I visited a firm that refits older blown film lines. They want a thickness gauge that stands beside the collapsed tube, follows its folded edge in and out, and reads the film there. The rotating die brings the whole circumference past it. Their customers now cut and weigh samples, and run the film heavy to be safe.

They would take about 50 a year. Their own fitters travel with the kit, so a lead or a sensor must come off on site with keys and spanners, without soldering.

What they need:
- The edge wanders over 500 mm, at up to 80 mm/s. The gauge must also draw back fully clear of the film to zero itself in air.
- The film is polyethylene, clear or carbon black, up to 0.8 mm a layer, two layers together. They want to see a change of 1 µm. No radioactive source.
- It runs day and night at up to 40 °C, with slip-agent dust and a lot of static. Greasing must not mean dismantling.
- It sits on their level beam, 50 mm wide, with three pairs of holes for M5 screws, 25 mm apart across and 250 mm along. The beam ends 20 mm beyond the outer pairs. Its height can be set.
- The fixed part may be 1000 mm long. With everything that moves, the gauge must stay within 1400 mm long, 150 mm wide and 250 mm high.
- One fitter lifts it: 13 kg at most.
- The control unit stands apart and gives 24 V and 50 W.
- Operators thread film by hand next to it, so it must not push harder than 150 N where a hand can reach.

The aim is 4,500 euros to make, sensors included.

We have our usual shop: welding, turning, sheet work, milling, sawing, printing and assembly. Outside we have foundries, moulders, extruders, platers, grinders and board assemblers.

The designer's answer:

**What the film's edge asks**

The sensors must follow the edge over 500 mm and then leave the film completely. The head's guides reach up to 58 mm past the edge, so the travel has to be at least 558 mm. I take 610 mm, and 100 mm/s against the 80 asked.

The film is up to 1.6 mm thick in two layers. It needs a throat that it can enter sideways at speed, without a step to catch on.

**Choices weighed**

| Question | Taken | Alternative | Why it loses |
|---|---|---|---|
| Thickness | capacitance across a gap | infrared | carbon black absorbs it |
| Edge | ultrasound across a throat | light barrier | clear film lets the light through |
| Drive | ball screw 12 x 10 | toothed belt along the slide | 24 teeth of 3 mm give 72 mm a turn, so a 200-step motor moves 0.36 mm a step; a reducer cures that but eats the saving |
| Motor | folded under the rear | in line | at 610 mm of travel, 856 mm of slide + 30 of screw end + 21 of shaft + 98 of motor and encoder = 1005 mm, over the limit; it fits only if spare travel is given up |
| Slot cover | steel strip | bellows | folded to a seventh they take about 100 mm at each end: 896 + 200 = 1096 mm |

**Reading one micron**

Two narrow electrodes, 52 x 3.2 mm, lie flush in the upper jaw. A drive electrode of 70 x 59 mm faces both from the lower jaw, 3.2 mm away. The front electrode reads the film. The other lies 50 mm deeper in the throat and sees only air, so a change common to both cancels.

The signal is small. An area of 164 mm² over 3.2 mm gives 0.45 pF. A micron of polyethylene (permittivity 2.3) adds 0.45 pF x 0.565 / 3200 = 80 aF. Therefore:
- The upper jaw is itself the guard, 0.4 mm from each electrode.
- The converter sits on a board screwed to that jaw.
- The jaws and their spacer are of one alloy, so they do not curl as they warm. The spacer is held to 3.2 ± 0.02 mm.

Four guides stand 0.4 mm proud of the jaws and leave 2.4 mm for the film. They are plated with nickel, because an anodised face would not drain the static.

Film that pulls on the guides' tips bends the upper jaw. With ribs 7 mm high on its back, 5 N would lift it 0.6 µm more at the front electrode than at the rear one, which reads as 0.6 / 0.565 = 1.1 µm. The two ribs are therefore 22 mm high. They raise the section's second moment of area from 27,700 to 117,000 mm⁴, and the error falls to 1.1 x 27.7 / 117 = 0.26 µm. They begin 17 mm behind the throat's end, over the clamped part, because the jaw bends most there.

The detector's beam lies 9.5 mm behind the middle of the front electrode. The film can therefore draw away about 8 mm before it uncovers that electrode. A slot lets the fitter set the detector 12 mm further back, which raises this to 20 mm.

**One trough locates the slide**

The body is an extrusion 44.5 mm wide with a slot in its top. A trough 15 mm wide is milled along its floor. The guide rail and a key on each end block bear on the same floor and the same flank, so screw and rail share one datum. I estimate the screw 0.045 mm from the nut's axis, and 0.1 mm with every link at its limit. Running torque must confirm that this is good enough.

The sensors weigh about 2.9 kg and sit some 125 mm ahead of the carriage's middle. That is 2.9 x 9.81 x 0.125 = 3.6 N·m. Over guide blocks 104 mm apart it makes 34 N a block, or 48 N on the front one with half the weight, which is light for a size 15 miniature rail.

**Enough push, but not for a hand**

| Item | Needed | Given |
|---|---|---|
| Screw speed | 100 / 10 = 10 turns a second, 600 rpm | whirls near 3000 rpm, with a 10 mm root and 795 mm between bearings |
| Torque at a rated 300 N | 300 x 0.010 / (2π x 0.9) = 0.53 N·m | motor holds 1.9 N·m; its torque at 600 rpm is to be tested |
| Following the film | about 30 N, estimated | 134 N under the hand limit below, and less with the slipping hub, which shuts out the rated 300 N |

Two angular contact bearings fix the screw at the motor end. A 608 floats at the front, so the screw can grow with heat.

At its full 2.8 A the motor could push 1.9 x 2π / 0.010 x 0.9 = 1070 N. The carriage plate passes 17 to 20 mm above the slide, where a finger fits. The driver closes its loop on the motor's encoder and is held to 0.35 A, which gives 134 N. This protection lies in the control unit and not in the slide. So before release the screw's pulley must get a slipping hub that lets go below 150 x 0.010 / 2π = 0.24 N·m, whatever the driver does; its slip torque has to be tested, and the belt housing may have to grow. At 0.35 A the motor gives 1.9 x 0.35 / 2.8 = 0.24 N·m too, so the driver's limit must then go below the hub's, or the hub slips on a hand and the encoder shows no stall. A level axis needs no brake.

**Dust, grease and stops**

A stainless strip 32 x 0.2 mm lies on two magnetic strips. Acetal deflectors lift it 8 mm through the carriage, and wipers lay it down again. Three plugged ports in the body's far wall face the grease holes of both guide blocks and the nut when the carriage stands at one place. Reed switches end the travel, with rubber buffers 3 mm beyond its ends.

**Leads that move**

Two 4 mm cables run in a carrier with a mean bend radius of 35 mm, almost nine cable diameters. Outside the sensors, every lead ends in a plug held by a nut or a coupling ring.

The control unit gives 24 V and the sensors need 12 V, so each sensor's board carries a switching regulator. A linear one would turn as much power into heat beside the jaws as the board itself uses.

When the carriage draws back 556 mm, the carrier's bend moves half as far and stands 279 mm behind the slide. A tray under it there would make the fixed part 896 + 279 = 1175 mm long. So the links' own stops carry the bend, and that room must be kept free.

**Pieces for fifty a year**

The cost aim rules out moulds and castings at this volume. It also picks a rolled screw, stock angle and channel, and flat laser-cut covers. The one die I pay for is the body's, because its undercut room is slow to mill over 794 mm.

| Pieces | Material | Process and what it asks |
|---|---|---|
| Slide body | 6063-T6 | extruded; trough, mounting ribs and ends milled, then drilled |
| End blocks, strip clamps, belt housing, motor plate, carriage, cable hood, hanger spacers, jaws, head and detector housings | 6061-T6 | milled; inside corners to suit a cutter |
| Film guides | 6061-T6 | milled, black nickel |
| Tray, hangers, connector panels | 6063-T6 | sawn from channel or angle, drilled |
| Belt cover, rear plate, chain bracket | 5052-H32 | laser cut; only the bracket is bent |
| Drive electrode, bearing retainer | stainless 304 | laser cut; the electrode also ground |
| Bearing spacer | stainless 303 | turned, ground parallel |
| Deflectors, wipers | acetal | milled; they slide dry on the strip |
| Sensing electrodes | brass C360 | milled, nickel plated |
| Buffers; electrode liner | NBR; PET | laser cut |
| Circuit boards; transducer sleeves | FR4; silicone | made and assembled outside; cut from tube |

Bought: motor with encoder, belt and pulleys, screw, rail, bearings, carrier, strips, switches, connectors, regulators and transducers.

**Assembly and service**

1. Screw the rail into the body. Slide in the carriage core with its screw from the rear.
2. Fit the bearing block, bearings and belt housing, then the motor. Its plate slides in slots to tension the belt.
3. Fit the front block, deflectors, strip and saddle. Run the carriage from end to end, and only then clamp the strip, without a pull.
4. Bolt on the carriage plate, then the head and the detector, each built on the bench.
5. Lay in the cables, plug in, zero and calibrate.

Either sensor comes off with its screws and one plug.

**Against the brief**

The model does not yet have the one change that this text still asks for, the slipping hub.

| Target | Verdict |
|---|---|
| 500 mm of edge, then clear of the film | met: 610 mm against 558 |
| 80 mm/s | 100 mm/s by calculation; to be tested |
| 1.6 mm of film | met: 2.4 mm between guides |
| 1 µm | 80 aF a micron; to be tested, also with 5 N on the guides' tips, which reads as 0.26 µm by calculation if the jaw's clamped end is rigid |
| No radioactive source; clear and black film | met without a source; carbon black changes the permittivity, so its calibration is to be tested |
| 40 °C, dust, static, day and night | to be tested |
| Grease without dismantling | met: three ports |
| Keys and spanners, no soldering on site | met for the sensors, and for the motor, its encoder and the limit switches, whose leads come off with them once the panel nuts and the clips' screws are undone; changing a sensor's cable also means cutting two ties, so two new ones go with each spare cable |
| Beam | met: M5 threads on its pattern; room for 56 mm of width |
| Fixed length 1000 mm | met: 898 with the rear cover's screw heads |
| 1400 x 150 x 250 mm | met: 1271 x 133 x 236, with the motor at its lowest |
| 13 kg | met: about 11.7 |
| 24 V, 50 W | 24 V met for the motor, whose driver also feeds the encoder its 5 V, and for the sensors, whose boards make their own 12 V; the regulator's noise in the reading is to be tested; with the slipping hub at most 150 N x 0.1 m/s = 15 W goes into the push, and the motor's losses are to be tested |
| 150 N at a hand | missed until the slipping hub is in: 134 N by calculation, but only by the driver's limit, and a driver that fails can push up to 1070 N; to be tested |
| 4,500 euros | not costed: made pieces, bought units and assembly have to be priced at 50 a year before release; served by stock sections, flat covers, a rolled screw and a single die |

design.py (build123d, millimetres) builds the pieces and their assembly, and ends with product, the parts list, where each made piece names the folder of its shop programs. Its other words: bodies: what moves as one, the first standing still; joins: how the copies of a body hold; joints: a tree, each at 0 in the pose drawn; couples: gears, screws, belts and cables; cables: drawn only; order: each copy with the way it comes from, and how far; show: about six seconds of the product at work; stands: false if it is held, hung or bolted down; mounted: what a wall, door or bench holds; slings: cloth or cord fast to two bodies; bends: pressed aside as the other moves; yearly: how many are made in a year; spec: the ratings, loads, sizes and flows of such a product; drives: what moves each axis; tools: tool points with their payload; unit: two parts of one bought reducer or screw; tolerances: datums, sizes and fits that matter, by piece. Part 1 of 4:

FILE: design.py
"""Edge-following thickness gauge for blown film: a screw slide that carries a capacitance head and an ultrasonic edge detector.

In the pieces X runs along the slide toward the film, Y along the film's travel, Z up; in the room the slide points along -y.
"""
import math
from collections import namedtuple

from build123d import *


# ---- Holes
PITCH = {1.6: 0.35, 2: 0.4, 2.5: 0.45, 3: 0.5, 4: 0.7, 5: 0.8}  # metric coarse threads
CLEARANCE = {2: 2.4, 2.5: 2.9, 3: 3.4, 4: 4.5}  # ISO 273, medium
COUNTERBORE = {2: 4.3, 2.5: 5, 3: 6, 4: 8}  # for ISO 4762 heads
CONE_HEAD = {3: 6.72, 4: 8.96}  # ISO 10642 heads
CONE_SINK = 0.1  # a countersunk head lies so far under the face
M3_SINK, M4_SINK = 3.3, 4.4  # counterbores that just hide a head
CORE_EXTRA = 2.5  # pitches drilled past a blind thread
POINT_ANGLE = 140  # of the drills
FLAT_FROM = 12  # wider holes have flat floors
CORNER = 3.2  # inside corners of small pockets
WIDE_CORNER = 4.2  # inside corners of deep pockets
LEAD_IN = 0.5
TIGHT, SLIP = -0.02, 0.03  # reamed holes for dowels
XP, XN, YP, YN, UP, DOWN = (1, 0, 0), (-1, 0, 0), (0, 1, 0), (0, -1, 0), (0, 0, 1), (0, 0, -1)

Bore = namedtuple("Bore", "kind d at way depth through pitch head sink")  # it starts at "at" and runs along "way"


def tapped(d, places, way, depth, through=False, pitch=None):
    return [Bore("tap", d, at, way, depth, through, pitch or PITCH[d], 0, 0) for at in places]


def drilled(d, places, way, depth, through=True):
    return [Bore("drill", d, at, way, depth, through, 0, 0, 0) for at in places]


def reamed(d, places, way, depth, through=False):
    return [Bore("ream", d, at, way, depth, through, 0, 0, 0) for at in places]


def clearance(size, places, way, depth):
    return drilled(CLEARANCE[size], places, way, depth)


def counterbored(size, places, way, depth, sink):
    return [Bore("counterbore", CLEARANCE[size], at, way, depth, True, 0, COUNTERBORE[size], sink) for at in places]


def countersunk(size, places, way, depth):
    return [Bore("countersink", CLEARANCE[size], at, way, depth, True, 0, CONE_HEAD[size] + 2 * CONE_SINK, CONE_SINK) for at in places]


def pilot_of(hole):
    """Diameter and full depth of the drill that opens a hole."""
    if hole.kind == "tap":
        return round(hole.d - hole.pitch + 0.001, 2 if hole.d < 3 else 1), hole.depth + (0 if hole.through else CORE_EXTRA * hole.pitch)
    if hole.kind == "ream":
        return round(hole.d) - 0.2, hole.depth + (0 if hole.through else 0.8)
    return hole.d, hole.depth


def point_of(d):
    """Length of a drill's point."""
    return 0 if d > FLAT_FROM else d / 2 / math.tan(math.radians(POINT_ANGLE / 2))


def cut_holes(holes):
    """The hole feature of the part that is being built."""
    down = (Align.CENTER, Align.CENTER, Align.MAX)
    cutters = []
    for hole in holes:
        mouth = Plane(origin=hole.at, z_dir=-Vector(hole.way)).location
        pilot, deep = pilot_of(hole)
        with BuildPart() as cutter:
            Cylinder(hole.d / 2, hole.depth + 0.2 * hole.through, align=down)
            if not hole.through:
                Cylinder(pilot / 2, deep, align=down)
                if point_of(pilot):
                    with Locations((0, 0, -deep)):
                        Cone(0, pilot / 2, point_of(pilot), align=down)
            if hole.kind == "counterbore":
                Cylinder(hole.head / 2, hole.sink, align=down)
            if hole.kind == "countersink":
                Cone(0, hole.head / 2, hole.head / 2, align=down)
        cutters.append(mouth * cutter.part.solid())
    for cutter in cutters:
        add(cutter, mode=Mode.SUBTRACT)


def block(xs, ys, zs, mode=Mode.ADD):
    """A box between limits."""
    with Locations((min(xs), min(ys), min(zs))):
        Box(abs(xs[1] - xs[0]), abs(ys[1] - ys[0]), abs(zs[1] - zs[0]), align=Align.MIN, mode=mode)


def patch(us, vs, radius=0, mode=Mode.ADD):
    """A rectangle between limits, with round corners if it has a radius."""
    with Locations(((us[0] + us[1]) / 2, (vs[0] + vs[1]) / 2)):
        if radius:
            RectangleRounded(abs(us[1] - us[0]), abs(vs[1] - vs[0]), radius, mode=mode)
        else:
            Rectangle(abs(us[1] - us[0]), abs(vs[1] - vs[0]), mode=mode)


def outline(corners, mode=Mode.ADD):
    """A polygon from corners (u, v) or (u, v, radius)."""
    with BuildSketch() as shape:
        turns = sum(a[0] * b[1] - b[0] * a[1] for a, b in zip(corners, corners[1:] + corners[:1]))
        Polygon(*[c[:2] for c in (corners if turns > 0 else corners[::-1])], align=None)
        for corner in corners:
            if len(corner) == 3:
                fillet(shape.vertices().sort_by_distance((*corner[:2], 0))[0], corner[2])
    add(shape.sketch, mode=mode)


def both_sides(half):
    """The corners of a symmetric outline, from those of its right half."""
    return half + [(-c[0], *c[1:]) for c in half[::-1]]


def across(half):
    return (-half, half)


def side_plane(y):
    """A sketch plane with X to the right and Z up; it extrudes toward -Y."""
    return Plane.XZ.offset(-y)


# ---- Travel
TRAVEL = 610
SPEED = 100  # mm a second
TRAVEL_AHEAD = 54  # what is left toward the film
AXIS_Z = 97  # the screw's axis; heights of the slide's pieces count from it
CARRIAGE_X = 713  # the carriage's middle

# ---- Slide body: an extrusion with a slot in its top
BODY_X, BODY_L, BODY_W = 65, 794, 44.5
BODY_TOP, BODY_LOW, BODY_CHAMFER = 17, -28, 1.5
ROOM_HALF, FLOOR, BOSS_Y, BOSS_Z, LIP_Z, SLOT_HALF = 17, -20, 13.8, 7.8, 13, 10  # the room inside
DIE_RADIUS = 0.5
RAIL_SEAT, SEAT_PLAY, SEAT_STOCK = -23, 0.05, 0.3  # the milled trough; rail and end blocks all bear on its floor and its near flank
MAGNETIC_Y, MAGNETIC_W, MAGNETIC_T, MAGNETIC_PLAY = 13.3, 3, 1.5, 0.3  # strips that hold the sealing strip down
END_SCREWS = [(y, z) for y in across(17.5) for z in (-24, 12)]
DATUM_GROOVE = (18.5, (-10, -1))  # in the near wall, for the carriage's datum ledges
RIB_Y, RIB_LOW = (8, 17), -32.5  # two milled ribs under the body are its mounting face; nothing between them stands so low
MOUNT_X, MOUNT_Y, MOUNT_DEEP = (235, 485, 735), 12.5, 8  # blind M5 holes for the user's beam
CLIP_Z, CLIP_T, LEAD_CLIP_X = -17, 1.2, (350, 475, 600, 725)
CLIP_W, CLIP_REACH, CLIP_END, CLIP_HOLE, LEAD_D = 10, 8, 5, 4.4, 4  # P-clips: the screw lies CLIP_REACH beyond the loop
FLANK_Z, EARTH_X = -23.5, 282  # blind threads in the floor's far flank; one takes the earth strap

# ---- Guide: miniature profile rail 15 with two blocks
RAIL_L, RAIL_W, RAIL_H, RAIL_WAIST, RAIL_PITCH, RAIL_COUNT = 764, 15, 10, 12.6, 40, 19
RAIL_HOLE, RAIL_HEAD, RAIL_SINK = 3.5, 6, 4.5
GUIDE_H, GUIDE_GAP, GUIDE_W, GUIDE_L, GUIDE_STEEL = 16, 4, 32, 42.1, 26.7
GUIDE_HOLES, GUIDE_DEEP, GUIDE_X = (20, 25), 4, 52  # the nut and its retainer lie between the blocks, 2 clear of each
GUIDE_TOP = RAIL_SEAT + GUIDE_H
GUIDE_PORT, GUIDE_PORT_D = (17, 13), 1.5  # the grease hole in the side of each end cap
RAIL_X = [BODY_L / 2 + (k - (RAIL_COUNT - 1) / 2) * RAIL_PITCH for k in range(RAIL_COUNT)]

# ---- End blocks
BLOCK_HALF, BLOCK_TOP, BLOCK_LOW = 23.5, 19, -30
BEARING_BLOCK_L, FRONT_BLOCK_L = 25, 37  # the rear end is parted into bearing block, belt housing and cover
TONGUE_L, TONGUE_HALF, TONGUE_LOW, TONGUE_TOP, TONGUE_TOP_HALF = 12, 16.5, -16.5, 12.4, 8  # clear of the raw walls; a key as wide as the rail stands in the trough
TONGUE_SCREWS = [(TONGUE_L / 2, y) for y in across(3.8)]  # they draw the key down
BUFFER_T, BUFFER_HALF, BUFFER_Z, BUFFER_GAP = 3, 16, (-16, 4), 11.5  # 3 beyond each end of the travel
CLAMP_L, CLAMP_W, CLAMP_RAMP, CLAMP_NOSE, CLAMP_PLAY = 22, 37.6, 3, 0.6, 0.2  # let into the block
CLAMP_SCREWS = [(17, y) for y in across(10.5)]  # from the body's end
STRIP_W, STRIP_T, STRIP_END = 32, 0.2, 21  # the sealing strip
STRIP_LIFT, STRIP_BEND, STRIP_SLOPE = 8, 45, 16  # through the saddle
STRIP_SLACK = 2  # what its free hump takes up between the wipers; drawn taut it would need 1.2, and the rest lets the body grow with heat
STRIP_ADJUST = 2  # its ends are forked, so that they lie where the hump leaves them when they are clamped
CLAMP_T = BLOCK_TOP - BODY_TOP - STRIP_T

# ---- Ball screw 12 x 10 and its bearings
SCREW_D, LEAD = 12, 10
THRUST_BEARING = (10, 26, 8, 15.1)  # 7000: bore, outside, width, inner ring
TAIL_BEARING = (8, 22, 7, 12.5)  # 608
THRUST_PROUD, THRUST_SHOULDER = 0.8, 20  # the pair stands out of its seat at the least width of matched rings too (ISO 492), so that the retainer clamps it
THRUST_X = BODY_X - BEARING_BLOCK_L - THRUST_PROUD
SHOULDER_X = THRUST_X + 2 * THRUST_BEARING[2]
TAIL_X, TAIL_JOURNAL, TAIL_SEAT = 850, 10, 18
SPACER_L, SPACER_D, SPACER_BORE = 4, 14.5, 10.1
LOCKNUT_T, LOCKNUT_FLATS, LOCKNUT_PITCH = 5, 16, 1  # ISO 4035 M10 x 1
DRIVE_D, DRIVE_L, DRIVE_FLAT = 8, 20, 0.5
CIRCLIP_T, CIRCLIP_GROOVE, CIRCLIP_SLOT, CIRCLIP_RIM, CIRCLIP_LUG, CIRCLIP_GAP = 0.8, 7.6, 0.9, 1.5, 3.2, 1.8  # DIN 471 8 x 0.8
RETAINER_T, RETAINER_R, RETAINER_EAR, RETAINER_Y, RETAINER_BORE = 4, 16, 4.5, 17, 21
NUT_D, NUT_PLAY, NUT_L, NOSE_D, NOSE_L, NOSE_PITCH = 24, 0.02, 25, 20, 10, 1  # its body is ground to g6

# ---- Belt stage: HTD 3M, 1 : 1
BELT_PITCH, BELT_W, BELT_TEETH, BELT_BACK, BELT_LAND = 3, 9, 66, 0.8, 0.38
BELT_TOOTH = [(0.35, 1.15), (0.65, 0.94), (0.88, 0.55), (1.1, 0)]
PULLEY_TEETH, PULLEY_OD, PULLEY_GROOVE, PULLEY_FACE = 24, 22.16, (1.28, 2, 1.84, 0.88), 10.3
PULLEY_FLANGE, PULLEY_FLANGE_T, PULLEY_HUB, PULLEY_HUB_L = 26, 1.2, 16, 7.5
PULLEY_X, SET_SCREW_L = 28.5, 4  # the hubs' ends
BELT_CENTRES = (BELT_TEETH - PULLEY_TEETH) * BELT_PITCH / 2
MOTOR_Z = AXIS_Z - BELT_CENTRES

# ---- Belt housing and motor
COVER_T = 2
HOUSING_L = BODY_X - BEARING_BLOCK_L - COVER_T
FOOT_HALF, FOOT_L, LEDGE_L, FOOT_TOP = 33.8, 23, 10, -34.5  # the wide lower part, and the ledge along its rear
LEDGE_R = 1.8  # under the ledge
CHAMBER_R, CHAMBER_L, OPENING_R, ADJUST = 16, 20.5, 14.5, 2
RETAINER_ROOM, RETAINER_PLAY, END_SCREW_SINK = 8.5, 0.7, 23
TENSION_SCREWS = [(y, -BELT_CENTRES + z) for y in across(24) for z in across(11)]
TENSION_SEAT, TENSION_SLOT, END_SCREW_WELL = 17, 9.6, 8.6
COVER_SCREWS = [(y, -6) for y in across(19.7)] + [(y, -91) for y in across(28)]
MOTOR_PLATE_T, PILOT_PLAY = 8, 0.1  # parted from the housing to tension the belt
MOTOR_X = COVER_T + FOOT_L + MOTOR_PLATE_T
MOTOR_S, MOTOR_L, MOTOR_HOLES, MOTOR_PILOT, MOTOR_PILOT_H = 56.4, 76, 47.14, 38.1, 1.6  # NEMA 23
MOTOR_FLANGE, MOTOR_CAP, MOTOR_CHAMFER, MOTOR_NOTCH, MOTOR_HOLE, SHAFT_L, SHAFT_FLAT_L = 5, 14, 4, 4.8, 5.1, 21, 15
MOTOR_SCREWS = [(y, z) for y in across(MOTOR_HOLES / 2) for z in across(MOTOR_HOLES / 2)]
ENCODER_D, ENCODER_L = 19, 22

# ---- Inner carriage, nut retainer and saddle
INNER_HALF_L, INNER_HALF, SHOULDER, SPINE_HALF, SPINE_TOP, TUNNEL = 74, 16, 7, 9, 12, 6.75
SHELF_X, SHELF_Z = (37.5, 68), -2
DATUM_X, DATUM_W, DATUM_H, DATUM_RUN_OUT = 42, 1.5, 2, (44, 6.2)  # both guide blocks are pushed against these ledges, which are milled in one pass
FLANGE_HALF_L, FLANGE_Z, SADDLE_HALF, NECK_HALF_L = 35, (18, 24), 27, 50
RING_X, RING_RELIEF = 11, 1  # the front face of the retainer's ring stands free of the window: only the dowels place it along the slide
WINDOW_X, WINDOW_TOP, CRADLE_END = (-31, RING_X + RING_RELIEF), 12.6, 30
RING_L, RING_LOW, RING_TOP, RING_TOP_HALF, CRADLE_L = 15, -12.4, 12, 8.5, 17.5
PILOT_L, PILOT_GAP = 5, 14  # two bored cheeks behind the ring centre the nut by its body, and the thread only draws it home; rail and neck leave no room to close the bore
CRADLE_SCREW, CRADLE_DOWEL, CRADLE_Y, CRADLE_SINK = 5, 13, 11.5, 6  # from the ring's front face
MAGNET_D, MAGNET_T, MAGNET_AT = 8, 3, (-7, -5)
NUT_PORT, NUT_PORT_D = (-3, 2), 2  # grease goes in here, to the ring-shaped room before the nut's nose
DEFLECTOR_L, DEFLECTOR_W, DEFLECTOR_T, DEFLECTOR_X, DEFLECTOR_Y, DEFLECTOR_EDGE = 14, 28, 4, 28, 4, 1
SADDLE_HALF_L, SADDLE_H, SADDLE_TUNNEL, SADDLE_PLAY = 80, 19.3, (16.5, 7.5), 0.1
VAULT_HALF_L, VAULT_H = 52, 11.3  # the strip bows 3.5 above the deflectors
SADDLE_SCREWS = [(x, y) for x in across(28) for y in across(21.5)]
SADDLE_SINK, SADDLE_DOWELS = 7.3, [(x, 0) for x in across(55)]
WIPER_T, WIPER_H, WIPER_GAP, WIPER_Y, WIPER_Z, WIPER_EDGE = 6, 19.5, 0.3, 21.5, 10, 1.5
WIPER_LOW = BODY_TOP + STRIP_T + WIPER_GAP
SADDLE_Z = AXIS_Z + FLANGE_Z[0]
SWITCH_D, SWITCH_L = 8, 30  # reed switches on the far side; each slides 10 either way in its clip to set the end of the travel
SWITCH_REACH = 20  # a switch opens when the magnet comes so near, and stays open up to the buffer
SWITCH_X = [CARRIAGE_X + RING_X + MAGNET_AT[0] + way for way in (TRAVEL_AHEAD - TRAVEL - SWITCH_REACH, TRAVEL_AHEAD + SWITCH_REACH)]
SERVICE_X = 450  # with the carriage here, three plugged ports in the far wall face the grease holes of both blocks and the nut
GREASE_PORTS = [(SERVICE_X + x, RAIL_SEAT + GUIDE_PORT[1]) for x in across(GUIDE_X + GUIDE_PORT[0])] + [(SERVICE_X + RING_X + NUT_PORT[0], NUT_PORT[1])]

# ---- Carriage plate: lengths count from the carriage's middle
PLATE_X, PLATE_Y, PLATE_T = (-114, 206), (-74, 40.3), 12.7
PLATE_CLIP, PLATE_FRONT_R, PLATE_REAR_R = 16, 6, 2
PLATE_Z = SADDLE_Z + SADDLE_H
PLATE_TOP = PLATE_Z + PLATE_T
PLATE_SCREWS = [(x, y) for x in across(70.5) for y in across(15)]
SPARE_TOP_HOLES, SPARE_SIDE_HOLE = [(x, -39.7) for x in (-14, 190)], 29
BAY_X, BAY_L, BAY_END = -67, 47, -28  # the cable bay under the chain bracket
BRACKET_L, BRACKET_W, BRACKET_T, BRACKET_R, BRACKET_CORNER = 59, 54.5, 2.5, 2.5, 3
BRACKET_FLANGE_L, BRACKET_DROP, BRACKET_RELIEF = 43, 15, (2.5, 7)
BRACKET_PORTS = [(13.5, 14), (35, 10.5)]  # from the near edge, diameter
BRACKET_SCREWS = [(x, 26.7) for x in across(26.5)]
GUARD_L, GUARD_W, GUARD_H, GUARD_LAP, GUARD_Y = 50, 12.7, 19, 17, -56.7
GUARD_SCREWS, GUARD_SINK = (4, 11), 9  # from the plate's rear edge
NECK_SLOT = 16  # the neck of the detector's socket slides in it
NOTCH_W, NOTCH_Y, PLATE_CLIPS = 10, 36.5, [(113, y) for y in across(14)]  # the head's cable goes down here, and crosses under the plate

# ---- Cable carrier, tray and hangers
TRAY_L, TRAY_W, TRAY_H, TRAY_T, TRAY_Z, TRAY_FAR = 410, 30, 19, 3, 49, -43.5
TRAY_Y = TRAY_FAR - TRAY_W / 2
TRAY_PORT, TRAY_PORT_D = 261, 18  # the cables leave through the floor; their plugs pass the bush
BUSH_BORE, BUSH_FLANGE, BUSH_BARB = 16, (20, 0.8), (0.4, 1.2, 4)  # barb: high, long, wide
CARRIER_W, CARRIER_H, CARRIER_WALL, CARRIER_REAR, CARRIER_END = 22, 13, 1.5, -1, 752
CARRIER_Z = TRAY_Z + TRAY_T
CARRIER_R = (PLATE_Z - CARRIER_Z) / 2  # outside
CARRIER_DIVIDER = (37, 5)
ANCHOR_X, ANCHOR_SCREWS, ANCHOR_DEEP, TOOTH_L = (214, 241), (221, 234), 10, 8  # the bracket of the fixed end
HOOD_X, HOOD_ROOM = 241.5, (36, 17, 11)  # from the fixed end on, a hood covers the cables' way out and fills the tray
HOOD_END_SCREW = 397
CARRIER_SCREWS = (722, 742)
SENSOR_CABLE, TIE_W, TIE_T, TIE_HEAD, TIE_WINDOW = 4, 2.5, 1, (4.7, 5, 3.4), 6  # the cable tie between these screws
TIE_X = sum(CARRIER_SCREWS) / 2
HANGER_X, HANGER_W, HANGER_T, HANGER_TOP = (73, 373), 25.4, 5, 110
HANGER_SCREWS = (86, 96)
FOOT_SCREWS = [(0, y) for y in across(6)]
SPACER_X, SPACER_Z = (-7.7, HANGER_W / 2), (76, HANGER_TOP)
SPACER_T = -TRAY_FAR - HANGER_T - BODY_W / 2
SPACER_SCREWS, SPACER_SINK = [(7.7, z) for z in (81, 101)], 9.2

# ---- Connectors, IEC 61076-2: each lead ends in a moulded panel plug, which one nut holds in a stock angle
Inlet = namedtuple("Inlet", "thread cup deep nose flange flange_t tail_d tail nut nut_t")
M12_INLET, M8_INLET = Inlet(12, 8.6, 9, 16, 17, 3, 14, 20, 15, 3), Inlet(8, 5.6, 6.5, 14, 11, 3, 9, 16, 10, 2.5)
SENSOR_SOCKET, SOCKET_PITCH, SOCKET_CUP = Inlet(8, 5.6, 6.5, 8.5, 11, 4, 8, 6, 0, 0), 0.5, 3  # its tail is screwed into the sensor's wall
CONNECTOR_PITCH, INLET_PLAY, PIN_D, PIN_RING, KEY_W = 1, 0.2, 1, 0.3, 0.9
PLUG_D, PLUG_RING, PLUG_TURN, PLUG_ARM, PLUG_ARM_D = 10, 8, 13, 24, 8.6  # angled M8 plug with a coupling ring
PLUG_SEAT = SENSOR_SOCKET.flange_t + SENSOR_SOCKET.nose - SENSOR_SOCKET.deep
MOTOR_CABLE, PANEL_T = 5, 3
DRIVE_PANEL_AT, DRIVE_PANEL = (180, 50), (88, 30, 50)  # on the far side, behind the mount; its plugs point down
DRIVE_PANEL_SCREWS = [(x, z) for x in (10, 78) for z in (AXIS_Z + FLANK_Z - DRIVE_PANEL_AT[1], 44)]
DRIVE_INLETS, DRIVE_INLET_Y = [(12, M12_INLET), (38, M8_INLET), (58, M8_INLET), (78, M8_INLET)], 18  # motor, encoder, rear and front limit switch
SENSOR_PANEL_AT, SENSOR_PANEL, SENSOR_PANEL_MITRE = (325, -29), (40, 30, 30), 45  # under the tray; its plugs point forward
SENSOR_PANEL_SCREWS, SENSOR_INLETS = (10, 24), [(7.5, 22.5), (19.5, 10)]  # head, detector

# ---- Measuring head: lengths count from its rear face, heights from the film
HEAD_X, HEAD_L, HEAD_HALF, HALF_HEIGHT = 745, 177.5, 30.5, 36.5
FILM_Z = PLATE_TOP + HALF_HEIGHT
BASE_T, REAR_T, SIDE_T = 8, 4, 6.8
BASE_TOP = BASE_T - HALF_HEIGHT
BASE_HALF = HEAD_HALF + SIDE_T
SIDE_TOP, SIDE_L, SIDE_R, SIDE_SLOT = 50.5, 177, 12, 12.5
GAP, JAW_Z, JAW_R, THROAT_X, JAW_PLAY = 3.2, 16, 3, 77, 0.3
JAW_T = JAW_Z - GAP / 2
HOUSING_FRONT, HOUSING_TOP, HOUSING_R = 174, 46.5, 10
HOUSING_WALL, FRONT_WALL, ROOF_Z, LOW_ROOF = 6, 4, 44, (140, 39)
HEAD_SCREWS = [(x, y) for x in (17, 160) for y in across(31.5)]  # up through the carriage plate
BASE_SCREWS = [(x, y) for x in (42, 150) for y in across(27.3)]
JAW_SCREWS = [(x, y) for x, half in ((27, 19), (66, 10.5)) for y in across(half)]  # the front pair lies between the upper jaw's ribs
JAW_DOWELS = [(42, y) for y in across(17)]
SIDE_SCREWS, SIDE_SINK = [(x, -22.2) for x in (25, 57)] + [(x, 8.8) for x in (14, 55)], 4  # behind the detector
ROOF_SCREWS, ROOF_PLAY = [(x, 31) for x in (25, 125)], 0.2  # with these and two rear screws out, the upper housing lifts off the board
REAR_SCREWS = [(y, z) for y in across(14) for z in (-9, 31)]
HEAD_SOCKET_Z, SOCKET_NOTCH, WIRE_X, WIRE_HOLE = (BASE_TOP - JAW_Z) / 2, 12, 67, 8  # the socket is in the rear face
ELECTRODE_X = (107, 157)  # reference and sensing electrode
ELECTRODE_FACE, ELECTRODE_BAR, ELECTRODE_H, ELECTRODE_POST, ELECTRODE_Y = (52, 3.2), 2.5, 7, 6, 10  # a low bar with two posts
GUARD_GAP, POTTING_DEEP = 0.4, 1.5  # the upper jaw is the guard: flush with each electrode and close round it, so that the field in the gap is even
GROOVE_DEEP = 3.3  # each electrode goes in from the gap, so that the jaw stays whole over it
INSULATOR, INSULATOR_FLANGE, INSULATOR_HOLE = (2.6, 1.7, 2.5), (3.8, 1.5), 2.7  # two ceramic bushes on each screw; no insulator spans from one screw to another
POST_SEAT = GAP / 2 + ELECTRODE_H + INSULATOR_FLANGE[1]
JAW_RIB_X, JAW_RIB_Y, JAW_RIB_H = (60, 165), (15, 23.5), 22  # two ribs on the upper jaw's back, inside its housing; they begin over the clamped part
Tag = namedtuple("Tag", "d hole length t")
DRIVE_TAG, ELECTRODE_TAG = Tag(5, 2.9, 9, 0.4), Tag(4, 1.8, 9, 0.3)  # solder tags
DRIVEN_X, DRIVEN, DRIVEN_Y = 133, (70, 59, 2.8), 15  # the drive electrode lies insulated in the lower jaw, under both others
LINER_T, POTTING_W = 0.5, 1
DRIVEN_SEAT = DRIVEN[2] + LINER_T
SLEEVE_HOLE, SLEEVE, SLEEVE_FLANGE = 4, (3.9, 2.6, 4), (6, 1.5)  # the insulating bushes of its screws
BOARD_T, BOARD_LIFT, BOARD_CORNER = 1.6, 3, 2
HEAD_BOARD_X, HEAD_BOARD, HEAD_BOARD_HOLES = 35.5, (45, 44), [(x, y) for x in across(18.5) for y in across(18)]
CAN, CAN_T, CAN_AT = (16.5, 16.5, 3.6), 0.2, (4.5, 0)  # the shield over the converter
REGULATOR, REGULATOR_AT = (8.5, 11.6, 10.4), (-13, 0)  # one on each sensor's board makes 12 V from the 24 V; this is its place on the head's
HEAD_INLET_X, COAX_AT, DRIVE_COAX_AT = 19.2, [(16.5, -7.5), (16.5, 7.5)], (11, 13)  # the board's connectors
GUIDE_BAR_W, GUIDE_BAR_H, GUIDE_BAR_GAP, GUIDE_BAR_X, GUIDE_BAR_R = 11, 11, 2.4, 78, 3
NOSE_START, NOSE_R, NOSE_ANGLE, NOSE_TIP_R, NOSE_DROP, NOSE_ROOT = 93, 26, 56, 5, 18, 98
GUIDE_BAR_SCREWS, GUIDE_BAR_DOWELS, GUIDE_BAR_Z = (14, 54), (5, 90), 6.8  # the dowels set the gap

# ---- Edge detector: lengths count from its rear face, widths from the plate's edge, heights from the film
EDGE_X, EDGE_L, ARM_W, EDGE_PLATE_T = 786, 118, 24, 6.35
SPINE_L, THROAT_HALF, EDGE_R = 36, 17.5, 2
BOSS_X, BOSS_D, BOSS_TOP_D, BOSS_H, BOSS_ANGLE, BOSS_BORE, BOSS_DEEP = 106.5, 22.6, 17.6, 6, 30, 14, 10.8
BOSS_CONE = (BOSS_D - BOSS_TOP_D) / 2 / math.tan(math.radians(BOSS_ANGLE))
RECESS_Y, RECESS_Z, RECESS, RECESS_DEEP = 14, -30.5, (14, 7.5), 1.5
EDGE_SCREWS = [(3.3, -3.3), (32.7, -3.3), (3.3, -33.2), (92, -21), (114.5, -33.2)]  # of the lower arm
EDGE_SINK = 2.3
TAB_X, TAB_CHAMFER, SLOT_X, SLOT_W, SLOT_SINK = (7, 112), 6, (16, 103), 6.2, 3.8
SLOT_SCREWS = (52, 88)
CAVITY_X, CAVITY_Z, CAVITY_Y = (6.5, 29.5), -30, 20
CHANNEL_Z, CHANNEL_Y, CHANNEL_END = (-30, -23.5), 15, 110
EDGE_SOCKET_X, EDGE_ADJUST = 22, (-12, 4)
SOCKET_NECK_D, SOCKET_NECK_L = 14, 7  # it carries the socket down through the carriage plate, so that the plug's ring stands free under it
EDGE_SOCKET_Z = -HALF_HEIGHT - SOCKET_NECK_L
POST_AT, POST_D, POST_H = (18, -15.5), 5, 3
EDGE_BOARD, EDGE_BOARD_Z = (21, 46), 4
EDGE_INLET_Y, PIEZO_AT = -13.5, [(6.5, -18.5), (-5, 17.5)]  # the board's connectors
TRANSDUCER_D, TRANSDUCER_L = 11, 7

# ---- The holes of each piece
WALL_T = BODY_W / 2 - ROOM_HALF
DRIVE_PANEL_THREADS = [(DRIVE_PANEL_AT[0] + x - BODY_X, BODY_W / 2, DRIVE_PANEL_AT[1] + z - AXIS_Z) for x, z in DRIVE_PANEL_SCREWS]
BODY_HOLES = dict(
    rail=tapped(3, [(x, 0, BODY_LOW) for x in RAIL_X], UP, RAIL_SEAT - BODY_LOW, True),
    rear=tapped(4, [(0, y, z) for y, z in END_SCREWS], XP, 11.5),
    keys=clearance(4, [(at, y, BODY_LOW) for x, y in TONGUE_SCREWS for at in (x, BODY_L - x)], UP, RAIL_SEAT - BODY_LOW),
    mount=tapped(5, [(x, y, RIB_LOW) for x in MOUNT_X for y in across(MOUNT_Y)], UP, MOUNT_DEEP),
    hangers=tapped(3, [(at + x - BODY_X, -BODY_W / 2, z - AXIS_Z) for at in HANGER_X for x, z in SPACER_SCREWS], YP, WALL_T, True),
    clips=tapped(4, [(x - BODY_X, BODY_W / 2, CLIP_Z) for x in (*SWITCH_X, *LEAD_CLIP_X)], YN, WALL_T, True),
    grease=tapped(4, [(x - BODY_X, BODY_W / 2, z) for x, z in GREASE_PORTS], YN, WALL_T, True),
    panel=tapped(4, DRIVE_PANEL_THREADS[::2], YN, 6.5) + tapped(4, DRIVE_PANEL_THREADS[1::2], YN, WALL_T, True),
    earth=tapped(4, [(EARTH_X - BODY_X, BODY_W / 2, FLANK_Z)], YN, 8.5),
)
BEARING_BLOCK_HOLES = dict(
    ends=clearance(4, [(-BEARING_BLOCK_L, y, z) for y, z in END_SCREWS], XP, BEARING_BLOCK_L),
    retainer=tapped(3, [(-BEARING_BLOCK_L, y, 0) for y in across(RETAINER_Y)], XP, 7),
    key=tapped(4, [(x, y, RAIL_SEAT) for x, y in TONGUE_SCREWS], UP, 8.5),
    clamp=tapped(3, [(-x, y, BODY_TOP) for x, y in CLAMP_SCREWS], DOWN, 4.8),
)
FRONT_BLOCK_HOLES = dict(
    key=tapped(4, [(-x, y, RAIL_SEAT) for x, y in TONGUE_SCREWS], UP, 8.5),
    clamp=tapped(3, [(x, y, BODY_TOP) for x, y in CLAMP_SCREWS], DOWN, 4.8),
)
CLAMP_HOLES = dict(screws=clearance(3, [(x, y, CLAMP_T) for x, y in CLAMP_SCREWS], DOWN, CLAMP_T))
RETAINER_HOLES = dict(screws=clearance(3, [(0, y, 0) for y in across(RETAINER_Y)], XP, RETAINER_T))
HOUSING_HOLES = dict(
    ends=clearance(4, [(END_SCREW_SINK, y, z) for y, z in END_SCREWS], XP, HOUSING_L - END_SCREW_SINK),
    cover=tapped(3, [(0, y, z) for y, z in COVER_SCREWS], XP, 7),
)
COVER_HOLES = dict(screws=clearance(3, [(0, y, z) for y, z in COVER_SCREWS], XP, COVER_T))
MOTOR_PLATE_HOLES = dict(
    motor=tapped(5, [(0, y, z) for y, z in MOTOR_SCREWS], XN, MOTOR_PLATE_T, True),
    tension=tapped(4, [(0, y, z + BELT_CENTRES) for y, z in TENSION_SCREWS], XN, MOTOR_PLATE_T, True),
)
DEFLECTOR_SEAT = BODY_TOP + STRIP_LIFT - DEFLECTOR_T
INNER_HOLES = dict(
    guides=clearance(3, [(at + x, y, SHELF_Z) for at in across(GUIDE_X) for x in across(GUIDE_HOLES[0] / 2) for y in across(GUIDE_HOLES[1] / 2)], DOWN, SHELF_Z - GUIDE_TOP),
    saddle=tapped(4, [(x, y, FLANGE_Z[1]) for x, y in SADDLE_SCREWS], DOWN, FLANGE_Z[1] - FLANGE_Z[0], True),
    deflectors=tapped(3, [(x, y, DEFLECTOR_SEAT) for x in across(DEFLECTOR_X) for y in across(DEFLECTOR_Y)], DOWN, 5),
    cradle=tapped(3, [(RING_X + CRADLE_SCREW, y, 0) for y in across(CRADLE_Y)], UP, SHOULDER, True),
    dowels=reamed(3 + SLIP, [(RING_X + CRADLE_DOWEL, y, 0) for y in across(CRADLE_Y)], UP, SHOULDER, True),
)
NUT_RETAINER_HOLES = dict(
    nose=tapped(NOSE_D, [(-RING_L, 0, 0)], XP, NOSE_L + 1.5, pitch=NOSE_PITCH),
    tunnel=drilled(2 * TUNNEL, [(NOSE_L - RING_L, 0, 0)], XP, RING_L - NOSE_L + CRADLE_L),
    screws=counterbored(3, [(CRADLE_SCREW, y, RING_LOW) for y in across(CRADLE_Y)], UP, -RING_LOW, CRADLE_SINK),
    dowels=reamed(3 + TIGHT, [(CRADLE_DOWEL, y, RING_LOW) for y in across(CRADLE_Y)], UP, -RING_LOW, True),
    grease=drilled(NUT_PORT_D, [(NUT_PORT[0], INNER_HALF, NUT_PORT[1])], YN, INNER_HALF - TUNNEL),
)
DEFLECTOR_HOLES = dict(screws=countersunk(3, [(0, y, DEFLECTOR_T) for y in across(DEFLECTOR_Y)], DOWN, DEFLECTOR_T))
SADDLE_HOLES = dict(
    screws=counterbored(4, [(x, y, SADDLE_H) for x, y in SADDLE_SCREWS], DOWN, SADDLE_H - FLANGE_Z[1] + FLANGE_Z[0], SADDLE_SINK + 2),
    plate=tapped(4, [(x, y, SADDLE_H) for x, y in PLATE_SCREWS], DOWN, 8.5),
    dowels=reamed(4 + TIGHT, [(x, y, SADDLE_H) for x, y in SADDLE_DOWELS], DOWN, 5),
    wipers=[hole for way in (1, -1) for hole in tapped(3, [(way * SADDLE_HALF_L, y, WIPER_LOW + WIPER_Z - FLANGE_Z[0]) for y in across(WIPER_Y)], (-way, 0, 0), 6.5)],
)
WIPER_HOLES = dict(screws=counterbored(3, [(WIPER_T, y, WIPER_Z) for y in across(WIPER_Y)], XN, WIPER_T, M3_SINK))
PLATE_HOLES = dict(
    saddle=countersunk(4, [(x, y, PLATE_T) for x, y in PLATE_SCREWS], DOWN, PLATE_T),
    dowels=reamed(4 + SLIP, [(x, y, 0) for x, y in SADDLE_DOWELS], UP, 6),
    head=clearance(4, [(HEAD_X - CARRIAGE_X + x, y, 0) for x, y in HEAD_SCREWS], UP, PLATE_T),
    bracket=tapped(2.5, [(BAY_X + x, PLATE_Y[0] + y, PLATE_T) for x, y in BRACKET_SCREWS], DOWN, 6.5),
    guard=counterbored(2.5, [(PLATE_X[0] + x, GUARD_Y, 0) for x in GUARD_SCREWS], UP, PLATE_T, GUARD_SINK),
    carrier=tapped(3, [(x - CARRIAGE_X, TRAY_Y, 0) for x in CARRIER_SCREWS], UP, 8),
    clips=tapped(4, [(x, y, 0) for x, y in PLATE_CLIPS], UP, 6.5),
    detector=tapped(3, [(EDGE_X - CARRIAGE_X + x, PLATE_Y[0], PLATE_T / 2) for x in SLOT_SCREWS], YP, 8),
    spare=tapped(5, [(x, y, PLATE_T) for x, y in SPARE_TOP_HOLES], DOWN, PLATE_T, True) + tapped(5, [(SPARE_SIDE_HOLE, PLATE_Y[0], PLATE_T / 2)], YP, 8),
)
BRACKET_HOLES = dict(screws=clearance(2.5, [(x, y, BRACKET_T) for x, y in BRACKET_SCREWS], DOWN, BRACKET_T))
GUARD_HOLES = dict(screws=tapped(2.5, [(x, 0, GUARD_H) for x in GUARD_SCREWS], DOWN, GUARD_H - PLATE_T, True))
HOOD_SCREWS = [SENSOR_PANEL_AT[0] - y for y in SENSOR_PANEL_SCREWS] + [HOOD_END_SCREW]
TRAY_HOLES = dict(
    hangers=countersunk(3, [(at + x, y, TRAY_T) for at in HANGER_X for x, y in FOOT_SCREWS], DOWN, TRAY_T),
    anchor=clearance(3, [(x, 0, 0) for x in ANCHOR_SCREWS], UP, TRAY_T),
    hood=clearance(3, [(x, 0, 0) for x in HOOD_SCREWS], UP, TRAY_T),
    port=drilled(TRAY_PORT_D, [(TRAY_PORT, 0, 0)], UP, TRAY_T),
)
HOOD_HOLES = dict(screws=tapped(3, [(x - HOOD_X, 0, 0) for x in HOOD_SCREWS], UP, ANCHOR_DEEP))
HANGER_HOLES = dict(
    web=countersunk(4, [(0, 0, z - TRAY_Z) for z in HANGER_SCREWS], YN, HANGER_T),
    foot=tapped(3, [(x, y + TRAY_W / 2, -HANGER_T) for x, y in FOOT_SCREWS], UP, HANGER_T, True),
)
SPACER_HOLES = dict(
    web=tapped(4, [(0, 0, z - SPACER_Z[0]) for z in HANGER_SCREWS], YP, SPACER_T, True),
    body=counterbored(3, [(x, 0, z - SPACER_Z[0]) for x, z in SPACER_SCREWS], YP, SPACER_T, SPACER_SINK),
)
DRIVE_PANEL_HOLES = dict(
    screws=clearance(4, [(x, PANEL_T, z) for x, z in DRIVE_PANEL_SCREWS], YN, PANEL_T),
    inlets=[hole for x, size in DRIVE_INLETS for hole in drilled(size.thread + INLET_PLAY, [(x, DRIVE_INLET_Y, 0)], UP, PANEL_T)],
)
SENSOR_PANEL_HOLES = dict(
    screws=clearance(3, [(SENSOR_PANEL_AT[1] - TRAY_Y, y, PANEL_T) for y in SENSOR_PANEL_SCREWS], DOWN, PANEL_T),
    inlets=drilled(M8_INLET.thread + INLET_PLAY, [(x, 0, z) for x, z in SENSOR_INLETS], YP, PANEL_T),
)
BASE_HOLES = dict(
    plate=tapped(4, [(x, y, 0) for x, y in HEAD_SCREWS], UP, BASE_T, True),
    jaw=countersunk(3, [(x, y, 0) for x, y in BASE_SCREWS], UP, BASE_T),
)


def side_threads(upper):
    """The side plates' screws in the upper jaw or the lower housing."""
    return [hole for way in (1, -1) for hole in tapped(3, [(x, way * HEAD_HALF, z) for x, z in SIDE_SCREWS if (z > 0) == upper], (0, -way, 0), HOUSING_WALL, not upper)]


def guide_threads(z):
    """The film guides' screws in a jaw."""
    return [hole for way in (1, -1) for hole in tapped(3, [(GUIDE_BAR_X + x, way * HEAD_HALF, z) for x in GUIDE_BAR_SCREWS], (0, -way, 0), 7.5)]


def guide_dowels(z):
    """The film guides' dowels in a jaw."""
    return [hole for way in (1, -1) for hole in reamed(3 + TIGHT, [(GUIDE_BAR_X + x, way * HEAD_HALF, z) for x in GUIDE_BAR_DOWELS], (0, -way, 0), 5)]


GUIDE_SCREW_Z = GUIDE_BAR_GAP / 2 + GUIDE_BAR_Z
LOWER_HOUSING_HOLES = dict(
    base=clearance(3, [(x, y, -JAW_Z) for x, y in BASE_SCREWS], DOWN, -JAW_Z - BASE_TOP),
    sides=side_threads(False),
    socket=tapped(SENSOR_SOCKET.tail_d, [(REAR_T, 0, HEAD_SOCKET_Z)], XP, HOUSING_WALL, True, SOCKET_PITCH),
)
UPPER_HOUSING_HOLES = dict(
    side=tapped(3, [(x, HEAD_HALF, z) for x, z in ROOF_SCREWS], YN, HOUSING_WALL, True),
    rear=tapped(3, [(REAR_T, y, z) for y, z in REAR_SCREWS if z > 0], XP, HOUSING_WALL, True),
)
LOWER_JAW_HOLES = dict(
    jaw=tapped(4, [(x, y, -GAP / 2) for x, y in JAW_SCREWS], DOWN, JAW_T, True),
    dowels=reamed(4 + TIGHT, [(x, y, -GAP / 2) for x, y in JAW_DOWELS], DOWN, JAW_T, True),
    wires=drilled(WIRE_HOLE, [(WIRE_X, 0, -GAP / 2)], DOWN, JAW_T),
    base=tapped(3, [(x, y, -JAW_Z) for x, y in BASE_SCREWS], UP, 5.5),
    driven=drilled(SLEEVE_HOLE, [(DRIVEN_X, y, -JAW_Z) for y in across(DRIVEN_Y)], UP, JAW_T - DRIVEN_SEAT),
    guides=guide_threads(-GUIDE_SCREW_Z),
    pins=guide_dowels(-GUIDE_SCREW_Z),
    rear=tapped(3, [(REAR_T, y, z) for y, z in REAR_SCREWS if z < 0], XP, 7),
)
UPPER_JAW_HOLES = dict(
    jaw=counterbored(4, [(x, y, JAW_Z) for x, y in JAW_SCREWS], DOWN, JAW_T, M4_SINK),
    dowels=reamed(4 + SLIP, [(x, y, JAW_Z) for x, y in JAW_DOWELS], DOWN, JAW_T, True),
    wires=drilled(WIRE_HOLE, [(WIRE_X, 0, JAW_Z)], DOWN, JAW_T),
    board=tapped(3, [(HEAD_BOARD_X + x, y, JAW_Z) for x, y in HEAD_BOARD_HOLES], DOWN, 6.5),
    insulators=drilled(INSULATOR_HOLE, [(x, y, POST_SEAT) for x in ELECTRODE_X for y in across(ELECTRODE_Y)], UP, JAW_Z - POST_SEAT),
    guides=guide_threads(GUIDE_SCREW_Z),
    pins=guide_dowels(GUIDE_SCREW_Z),
    sides=side_threads(True),
)
JAW_SPACER_HOLES = dict(
    jaw=clearance(4, [(x, y, GAP / 2) for x, y in JAW_SCREWS], DOWN, GAP),
    dowels=clearance(4, [(x, y, GAP / 2) for x, y in JAW_DOWELS], DOWN, GAP),
    wires=drilled(WIRE_HOLE + 3, [(WIRE_X, 0, GAP / 2)], DOWN, GAP),
)
DRIVEN_HOLES = dict(screws=tapped(2.5, [(0, y, 0) for y in across(DRIVEN_Y)], DOWN, DRIVEN[2], True))
ELECTRODE_HOLES = dict(screws=tapped(1.6, [(0, y, ELECTRODE_H) for y in across(ELECTRODE_Y)], DOWN, 3.8))
SIDE_HOLES = {way: dict(screws=counterbored(3, [(x, way * SIDE_T, z) for x, z in SIDE_SCREWS], (0, -way, 0), SIDE_T, SIDE_SINK)) for way in (-1, 1)}
SIDE_HOLES[1]["roof"] = counterbored(3, [(x, SIDE_T, z) for x, z in ROOF_SCREWS], YN, SIDE_T, SIDE_SINK)
REAR_HOLES = dict(screws=clearance(3, [(0, y, z) for y, z in REAR_SCREWS], XP, REAR_T))
GUIDE_BAR_HOLES = {side: counterbored(3, [(x, way * GUIDE_BAR_W / 2, -GUIDE_BAR_Z) for x in GUIDE_BAR_SCREWS], (0, -way, 0), GUIDE_BAR_W, M3_SINK) for side, way in (("near", -1), ("far", 1))}
GUIDE_BAR_HOLES["dowels"] = reamed(3 + SLIP, [(x, GUIDE_BAR_W / 2, -GUIDE_BAR_Z) for x in GUIDE_BAR_DOWELS], YN, GUIDE_BAR_W, True)
EDGE_PLATE_HOLES = dict(screws=counterbored(2, [(x, -EDGE_PLATE_T, way * z) for way in (1, -1) for x, z in EDGE_SCREWS], YP, EDGE_PLATE_T, EDGE_SINK))
ARM_HOLES = {way: dict(
    plate=tapped(2, [(x, 0, -way * z) for x, z in EDGE_SCREWS], YP, 4.6),
    board=tapped(2, [(POST_AT[0], CAVITY_Y - POST_H, -way * POST_AT[1])], YP, ARM_W - CAVITY_Y + POST_H, True),
    wires=drilled(WIRE_HOLE, [(BOSS_X, ARM_W / 2, way * (THROAT_HALF - BOSS_H + BOSS_DEEP))], (0, 0, way), -CHANNEL_Z[0] - THROAT_HALF + BOSS_H - BOSS_DEEP - 2, False),
    socket=tapped(SENSOR_SOCKET.tail_d, [(EDGE_SOCKET_X, ARM_W / 2, EDGE_SOCKET_Z)] if way < 0 else [], UP, CAVITY_Z - EDGE_SOCKET_Z, True, SOCKET_PITCH),
) for way in (-1, 1)}
HEAD_BOARD_BORES = dict(screws=drilled(3.2, [(x, y, BOARD_T) for x, y in HEAD_BOARD_HOLES], DOWN, BOARD_T))
EDGE_BOARD_BORES = dict(screws=drilled(2.2, [(0, y - EDGE_BOARD_Z, BOARD_T) for y in across(POST_AT[1])], DOWN, BOARD_T))


def every(groups):
    return [hole for group in groups.values() for hole in group]


# ---- The slide's frame
def body_section(stock=0):
    """The extrusion; the die leaves stock in the rail's trough and on the ribs."""
    half, seat, groove = BODY_W / 2, RAIL_W / 2 - stock, MAGNETIC_W / 2 + MAGNETIC_PLAY / 2
    r = DIE_RADIUS
    with BuildSketch() as section:
        outline(both_sides([
            (RIB_Y[0], BODY_LOW, r), (RIB_Y[0], RIB_LOW - stock), (RIB_Y[1], RIB_LOW - stock), (RIB_Y[1], BODY_LOW, r),
            (half, BODY_LOW, 2 * r), (half, BODY_TOP - BODY_CHAMFER), (half - BODY_CHAMFER, BODY_TOP),
            (MAGNETIC_Y + groove, BODY_TOP), (MAGNETIC_Y + groove, BODY_TOP - MAGNETIC_T), (MAGNETIC_Y - groove, BODY_TOP - MAGNETIC_T), (MAGNETIC_Y - groove, BODY_TOP),
            (SLOT_HALF, BODY_TOP, r), (SLOT_HALF, LIP_Z, r), (BOSS_Y, LIP_Z, r), (BOSS_Y, BOSS_Z, r), (ROOM_HALF, BOSS_Z, r), (ROOM_HALF, FLOOR, r),
            (seat, FLOOR), (seat, RAIL_SEAT + stock)]))
        patch((0, seat + SEAT_PLAY), (RAIL_SEAT + stock, 0), mode=Mode.SUBTRACT)  # all the play is at the far flank
        patch((-DATUM_GROOVE[0], 0), DATUM_GROOVE[1], r, Mode.SUBTRACT)
    return section.sketch


def make_slide_body():
    with BuildPart() as body:
        extrude(Plane.YZ * body_section(), amount=BODY_L)
        cut_holes(every(BODY_HOLES))
    return body.part


def end_block(length, way):
    """An end block with its tongue and the seat of a strip clamp; it runs from the body's end at x = 0 along way."""
    shoulder = TONGUE_TOP - TONGUE_HALF + TONGUE_TOP_HALF
    with BuildPart() as part:
        block((0, way * length), across(BLOCK_HALF), (BLOCK_LOW, BLOCK_TOP))
        with BuildSketch(Plane.YZ):
            outline(both_sides([(RAIL_W / 2, RAIL_SEAT), (RAIL_W / 2, TONGUE_LOW, CORNER), (TONGUE_HALF, TONGUE_LOW), (TONGUE_HALF, shoulder), (TONGUE_TOP_HALF, TONGUE_TOP)]))
        extrude(amount=-way * TONGUE_L)
        chamfer(part.faces().sort_by(Axis.X)[0 if way > 0 else -1].edges(), LEAD_IN)
        with BuildSketch(Plane.XY.offset(BODY_TOP)):
            patch((-way * CORNER, way * (CLAMP_L + CLAMP_PLAY)), across(CLAMP_W / 2 + CLAMP_PLAY), CORNER)
        extrude(amount=BLOCK_TOP - BODY_TOP, mode=Mode.SUBTRACT)
    return part.part


def bearing_seat(x, d, depth):
    """A bore with a lead-in, from the face at x toward +X."""
    with Locations(Plane.YZ.offset(x)):
        Cylinder(d / 2, depth, align=(Align.CENTER, Align.CENTER, Align.MIN), mode=Mode.SUBTRACT)
        Cone(d / 2 + LEAD_IN, d / 2, LEAD_IN, align=(Align.CENTER, Align.CENTER, Align.MIN), mode=Mode.SUBTRACT)


def make_bearing_block():
    with BuildPart() as part:
        add(end_block(BEARING_BLOCK_L, -1))
        bearing_seat(-BEARING_BLOCK_L, THRUST_BEARING[1], 2 * THRUST_BEARING[2] - THRUST_PROUD)
        with BuildSketch(Plane.YZ.offset(TONGUE_L)):
            Circle(THRUST_SHOULDER / 2)
        extrude(amount=-BEARING_BLOCK_L - TONGUE_L, mode=Mode.SUBTRACT)
        cut_holes(every(BEARING_BLOCK_HOLES))
    return part.part


def make_front_block():
    with BuildPart() as part:
        add(end_block(FRONT_BLOCK_L, 1))
        bearing_seat(-TONGUE_L, TAIL_BEARING[1], TAIL_SEAT)
        cut_holes(every(FRONT_BLOCK_HOLES))
    return part.part

def make_strip_clamp():
    with BuildPart() as clamp:
        with BuildSketch():
            outline([(0, -CLAMP_W / 2), (CLAMP_L, -CLAMP_W / 2, CORNER), (CLAMP_L, CLAMP_W / 2, CORNER), (0, CLAMP_W / 2)])
        extrude(amount=CLAMP_T)
        with BuildSketch(Plane.XZ):  # the ramp down to the strip
            outline([(0, CLAMP_NOSE), (CLAMP_RAMP, CLAMP_T), (0, CLAMP_T)])
        extrude(amount=CLAMP_W, both=True, mode=Mode.SUBTRACT)
        cut_holes(every(CLAMP_HOLES))
    return clamp.part


def make_buffer():
    with BuildPart() as pad:
        with BuildSketch(Plane.YZ):
            patch(across(BUFFER_HALF), BUFFER_Z, 1)
            Circle(BUFFER_GAP, mode=Mode.SUBTRACT)
            patch(across(BUFFER_GAP), (0, BUFFER_GAP), mode=Mode.SUBTRACT)
        extrude(amount=BUFFER_T)
    return pad.part


def retainer_outline(more=0):
    """An oval flange: a round middle and two ears, joined by tangents."""
    big, small = RETAINER_R + more, RETAINER_EAR + more
    c = (big - small) / RETAINER_Y
    s = math.sqrt(1 - c * c)
    with BuildSketch() as oval:
        Circle(big)
        with Locations((-RETAINER_Y, 0), (RETAINER_Y, 0)):
            Circle(small)
        outline(both_sides([(big * c, -big * s), (RETAINER_Y + small * c, -small * s), (RETAINER_Y + small * c, small * s), (big * c, big * s)]))
    return oval.sketch


def make_bearing_retainer():
    with BuildPart() as retainer:
        with BuildSketch(Plane.YZ):
            add(retainer_outline())
            Circle(RETAINER_BORE / 2, mode=Mode.SUBTRACT)
        extrude(amount=RETAINER_T)
        cut_holes(every(RETAINER_HOLES))
    return retainer.part


def make_bearing_spacer():
    with BuildPart() as spacer:
        with BuildSketch():
            Circle(SPACER_D / 2)
            Circle(SPACER_BORE / 2, mode=Mode.SUBTRACT)
        extrude(amount=SPACER_L)
    return spacer.part


def housing_outline(shoulder):
    """The belt housing seen from behind, with its wide part up to shoulder."""
    return both_sides([(FOOT_HALF, -AXIS_Z), (FOOT_HALF, shoulder), (BLOCK_HALF, shoulder), (BLOCK_HALF, BLOCK_TOP)])


def make_belt_housing():
    with BuildPart() as housing:
        with BuildSketch(Plane.YZ):
            outline(housing_outline(BLOCK_LOW))
        extrude(amount=LEDGE_L)
        with BuildSketch(Plane.YZ):
            outline(housing_outline(FOOT_TOP))
        extrude(amount=FOOT_L)
        fillet([edge for edge in housing.edges().filter_by(Axis.Y) if abs(edge.center().X - LEDGE_L) + abs(edge.center().Z - FOOT_TOP) < 0.01], LEDGE_R)
        block((0, HOUSING_L), across(BLOCK_HALF), (BLOCK_LOW, BLOCK_TOP))
        with BuildSketch(Plane.YZ):  # the belt's chamber
            SlotCenterPoint((0, -(BELT_CENTRES + ADJUST) / 2), (0, 0), 2 * CHAMBER_R)
        extrude(amount=CHAMBER_L, mode=Mode.SUBTRACT)
        with BuildSketch(Plane.YZ):  # the pulleys pass through these
            Circle(OPENING_R)
            SlotCenterPoint((0, -BELT_CENTRES), (0, ADJUST - BELT_CENTRES), 2 * OPENING_R)
        extrude(amount=HOUSING_L, mode=Mode.SUBTRACT)
        with BuildSketch(Plane.YZ):  # wells for the four long screws
            with Locations(*END_SCREWS):
                Circle(END_SCREW_WELL / 2)
        extrude(amount=END_SCREW_SINK, mode=Mode.SUBTRACT)
        for width, depth in ((TENSION_SLOT, TENSION_SEAT), (CLEARANCE[4], FOOT_L)):  # the motor plate slides in these to tension the belt
            with BuildSketch(Plane.YZ):
                with Locations(*TENSION_SCREWS):
                    SlotCenterToCenter(2 * ADJUST, width, rotation=90)
            extrude(amount=depth, mode=Mode.SUBTRACT)
        extrude(Plane.YZ.offset(HOUSING_L) * retainer_outline(RETAINER_PLAY), amount=-RETAINER_ROOM, mode=Mode.SUBTRACT)
        cut_holes(every(HOUSING_HOLES))
    return housing.part


def make_belt_cover():
    with BuildPart() as cover:
        with BuildSketch(Plane.YZ):
            outline(housing_outline(BLOCK_LOW))
        extrude(amount=COVER_T)
        cut_holes(every(COVER_HOLES))
    return cover.part


def make_motor_plate():
    with BuildPart() as plate:
        with BuildSketch(Plane.YZ):
            patch(across(FOOT_HALF), (-MOTOR_Z, FOOT_TOP + BELT_CENTRES))
        extrude(amount=-MOTOR_PLATE_T)
        with Locations(Plane.YZ):  # NEMA 23 pilot
            Cylinder((MOTOR_PILOT + PILOT_PLAY) / 2, MOTOR_PLATE_T, align=(Align.CENTER, Align.CENTER, Align.MAX), mode=Mode.SUBTRACT)
            Cone((MOTOR_PILOT + PILOT_PLAY) / 2, (MOTOR_PILOT + PILOT_PLAY) / 2 + LEAD_IN, LEAD_IN, align=(Align.CENTER, Align.CENTER, Align.MAX), mode=Mode.SUBTRACT)
        cut_holes(every(MOTOR_PLATE_HOLES))
    return plate.part


# ---- The carriage
def make_inner_carriage():
    with BuildPart() as carriage:
        block(across(INNER_HALF_L), across(INNER_HALF), (GUIDE_TOP, SHOULDER))
        with BuildSketch(Plane.XY.offset(SHELF_Z)):  # shelves for the guide blocks' screws
            for along in (1, -1):
                for side in (1, -1):
                    patch([along * x for x in SHELF_X], (side * SPINE_HALF, side * 2 * INNER_HALF), CORNER)
        extrude(amount=SHOULDER - SHELF_Z, mode=Mode.SUBTRACT)
        ledge = (-INNER_HALF - DATUM_W, -INNER_HALF)
        with BuildSketch(Plane.XY.offset(GUIDE_TOP)):  # the datum ledges, with the cutter's run-out
            patch(across(INNER_HALF_L), ledge)
            patch(across(DATUM_RUN_OUT[0]), (-2 * INNER_HALF, -INNER_HALF), DATUM_RUN_OUT[1], Mode.SUBTRACT)
        extrude(amount=SHELF_Z - GUIDE_TOP)
        for along in (1, -1):
            block((along * DATUM_X, along * INNER_HALF_L), ledge, (GUIDE_TOP - DATUM_H, GUIDE_TOP))
        block(across(INNER_HALF_L), across(SPINE_HALF), (SHOULDER, SPINE_TOP))
        block(across(NECK_HALF_L), across(SPINE_HALF), (SPINE_TOP, FLANGE_Z[0]))  # the neck, in the body's slot
        block(across(FLANGE_HALF_L), across(SADDLE_HALF), FLANGE_Z)
        with BuildSketch(Plane.XY.offset(DEFLECTOR_SEAT)):
            for along in (1, -1):
                patch((along * (DEFLECTOR_X - DEFLECTOR_L / 2 - CLAMP_PLAY), along * (FLANGE_HALF_L + CORNER)), across(DEFLECTOR_W / 2 + CLAMP_PLAY), CORNER)
        extrude(amount=DEFLECTOR_T, mode=Mode.SUBTRACT)
        block(across(INNER_HALF_L), across(TUNNEL), (GUIDE_TOP, TUNNEL), Mode.SUBTRACT)  # for the screw
        block(WINDOW_X, across(INNER_HALF), (GUIDE_TOP, WINDOW_TOP), Mode.SUBTRACT)  # for the nut
        block((WINDOW_X[1], CRADLE_END), across(INNER_HALF), (GUIDE_TOP, 0), Mode.SUBTRACT)  # seat of the nut retainer
        cut_holes(every(INNER_HOLES))
    return carriage.part


def make_nut_retainer():
    with BuildPart() as retainer:
        with BuildSketch(Plane.YZ):
            outline(both_sides([(INNER_HALF, RING_LOW), (INNER_HALF, RING_TOP - INNER_HALF + RING_TOP_HALF), (RING_TOP_HALF, RING_TOP)]))
        extrude(amount=-RING_L - PILOT_L)
        bearing_seat(-RING_L - PILOT_L, NUT_D, PILOT_L)
        block((-RING_L - PILOT_L, -RING_L), across(PILOT_GAP / 2), (RING_LOW, RING_TOP), Mode.SUBTRACT)
        block((0, CRADLE_L), across(INNER_HALF), (RING_LOW, 0))
        with BuildSketch(side_plane(INNER_HALF)):
            with Locations(MAGNET_AT):
                Circle(MAGNET_D / 2 + 0.05)
        extrude(amount=MAGNET_T, mode=Mode.SUBTRACT)
        cut_holes(every(NUT_RETAINER_HOLES))
    return retainer.part


def make_strip_deflector():
    with BuildPart() as deflector:
        with BuildSketch():
            RectangleRounded(DEFLECTOR_L, DEFLECTOR_W, CORNER)
        extrude(amount=DEFLECTOR_T)
        chamfer(deflector.faces().sort_by(Axis.Z)[-1].edges(), DEFLECTOR_EDGE)
        cut_holes(every(DEFLECTOR_HOLES))
    return deflector.part
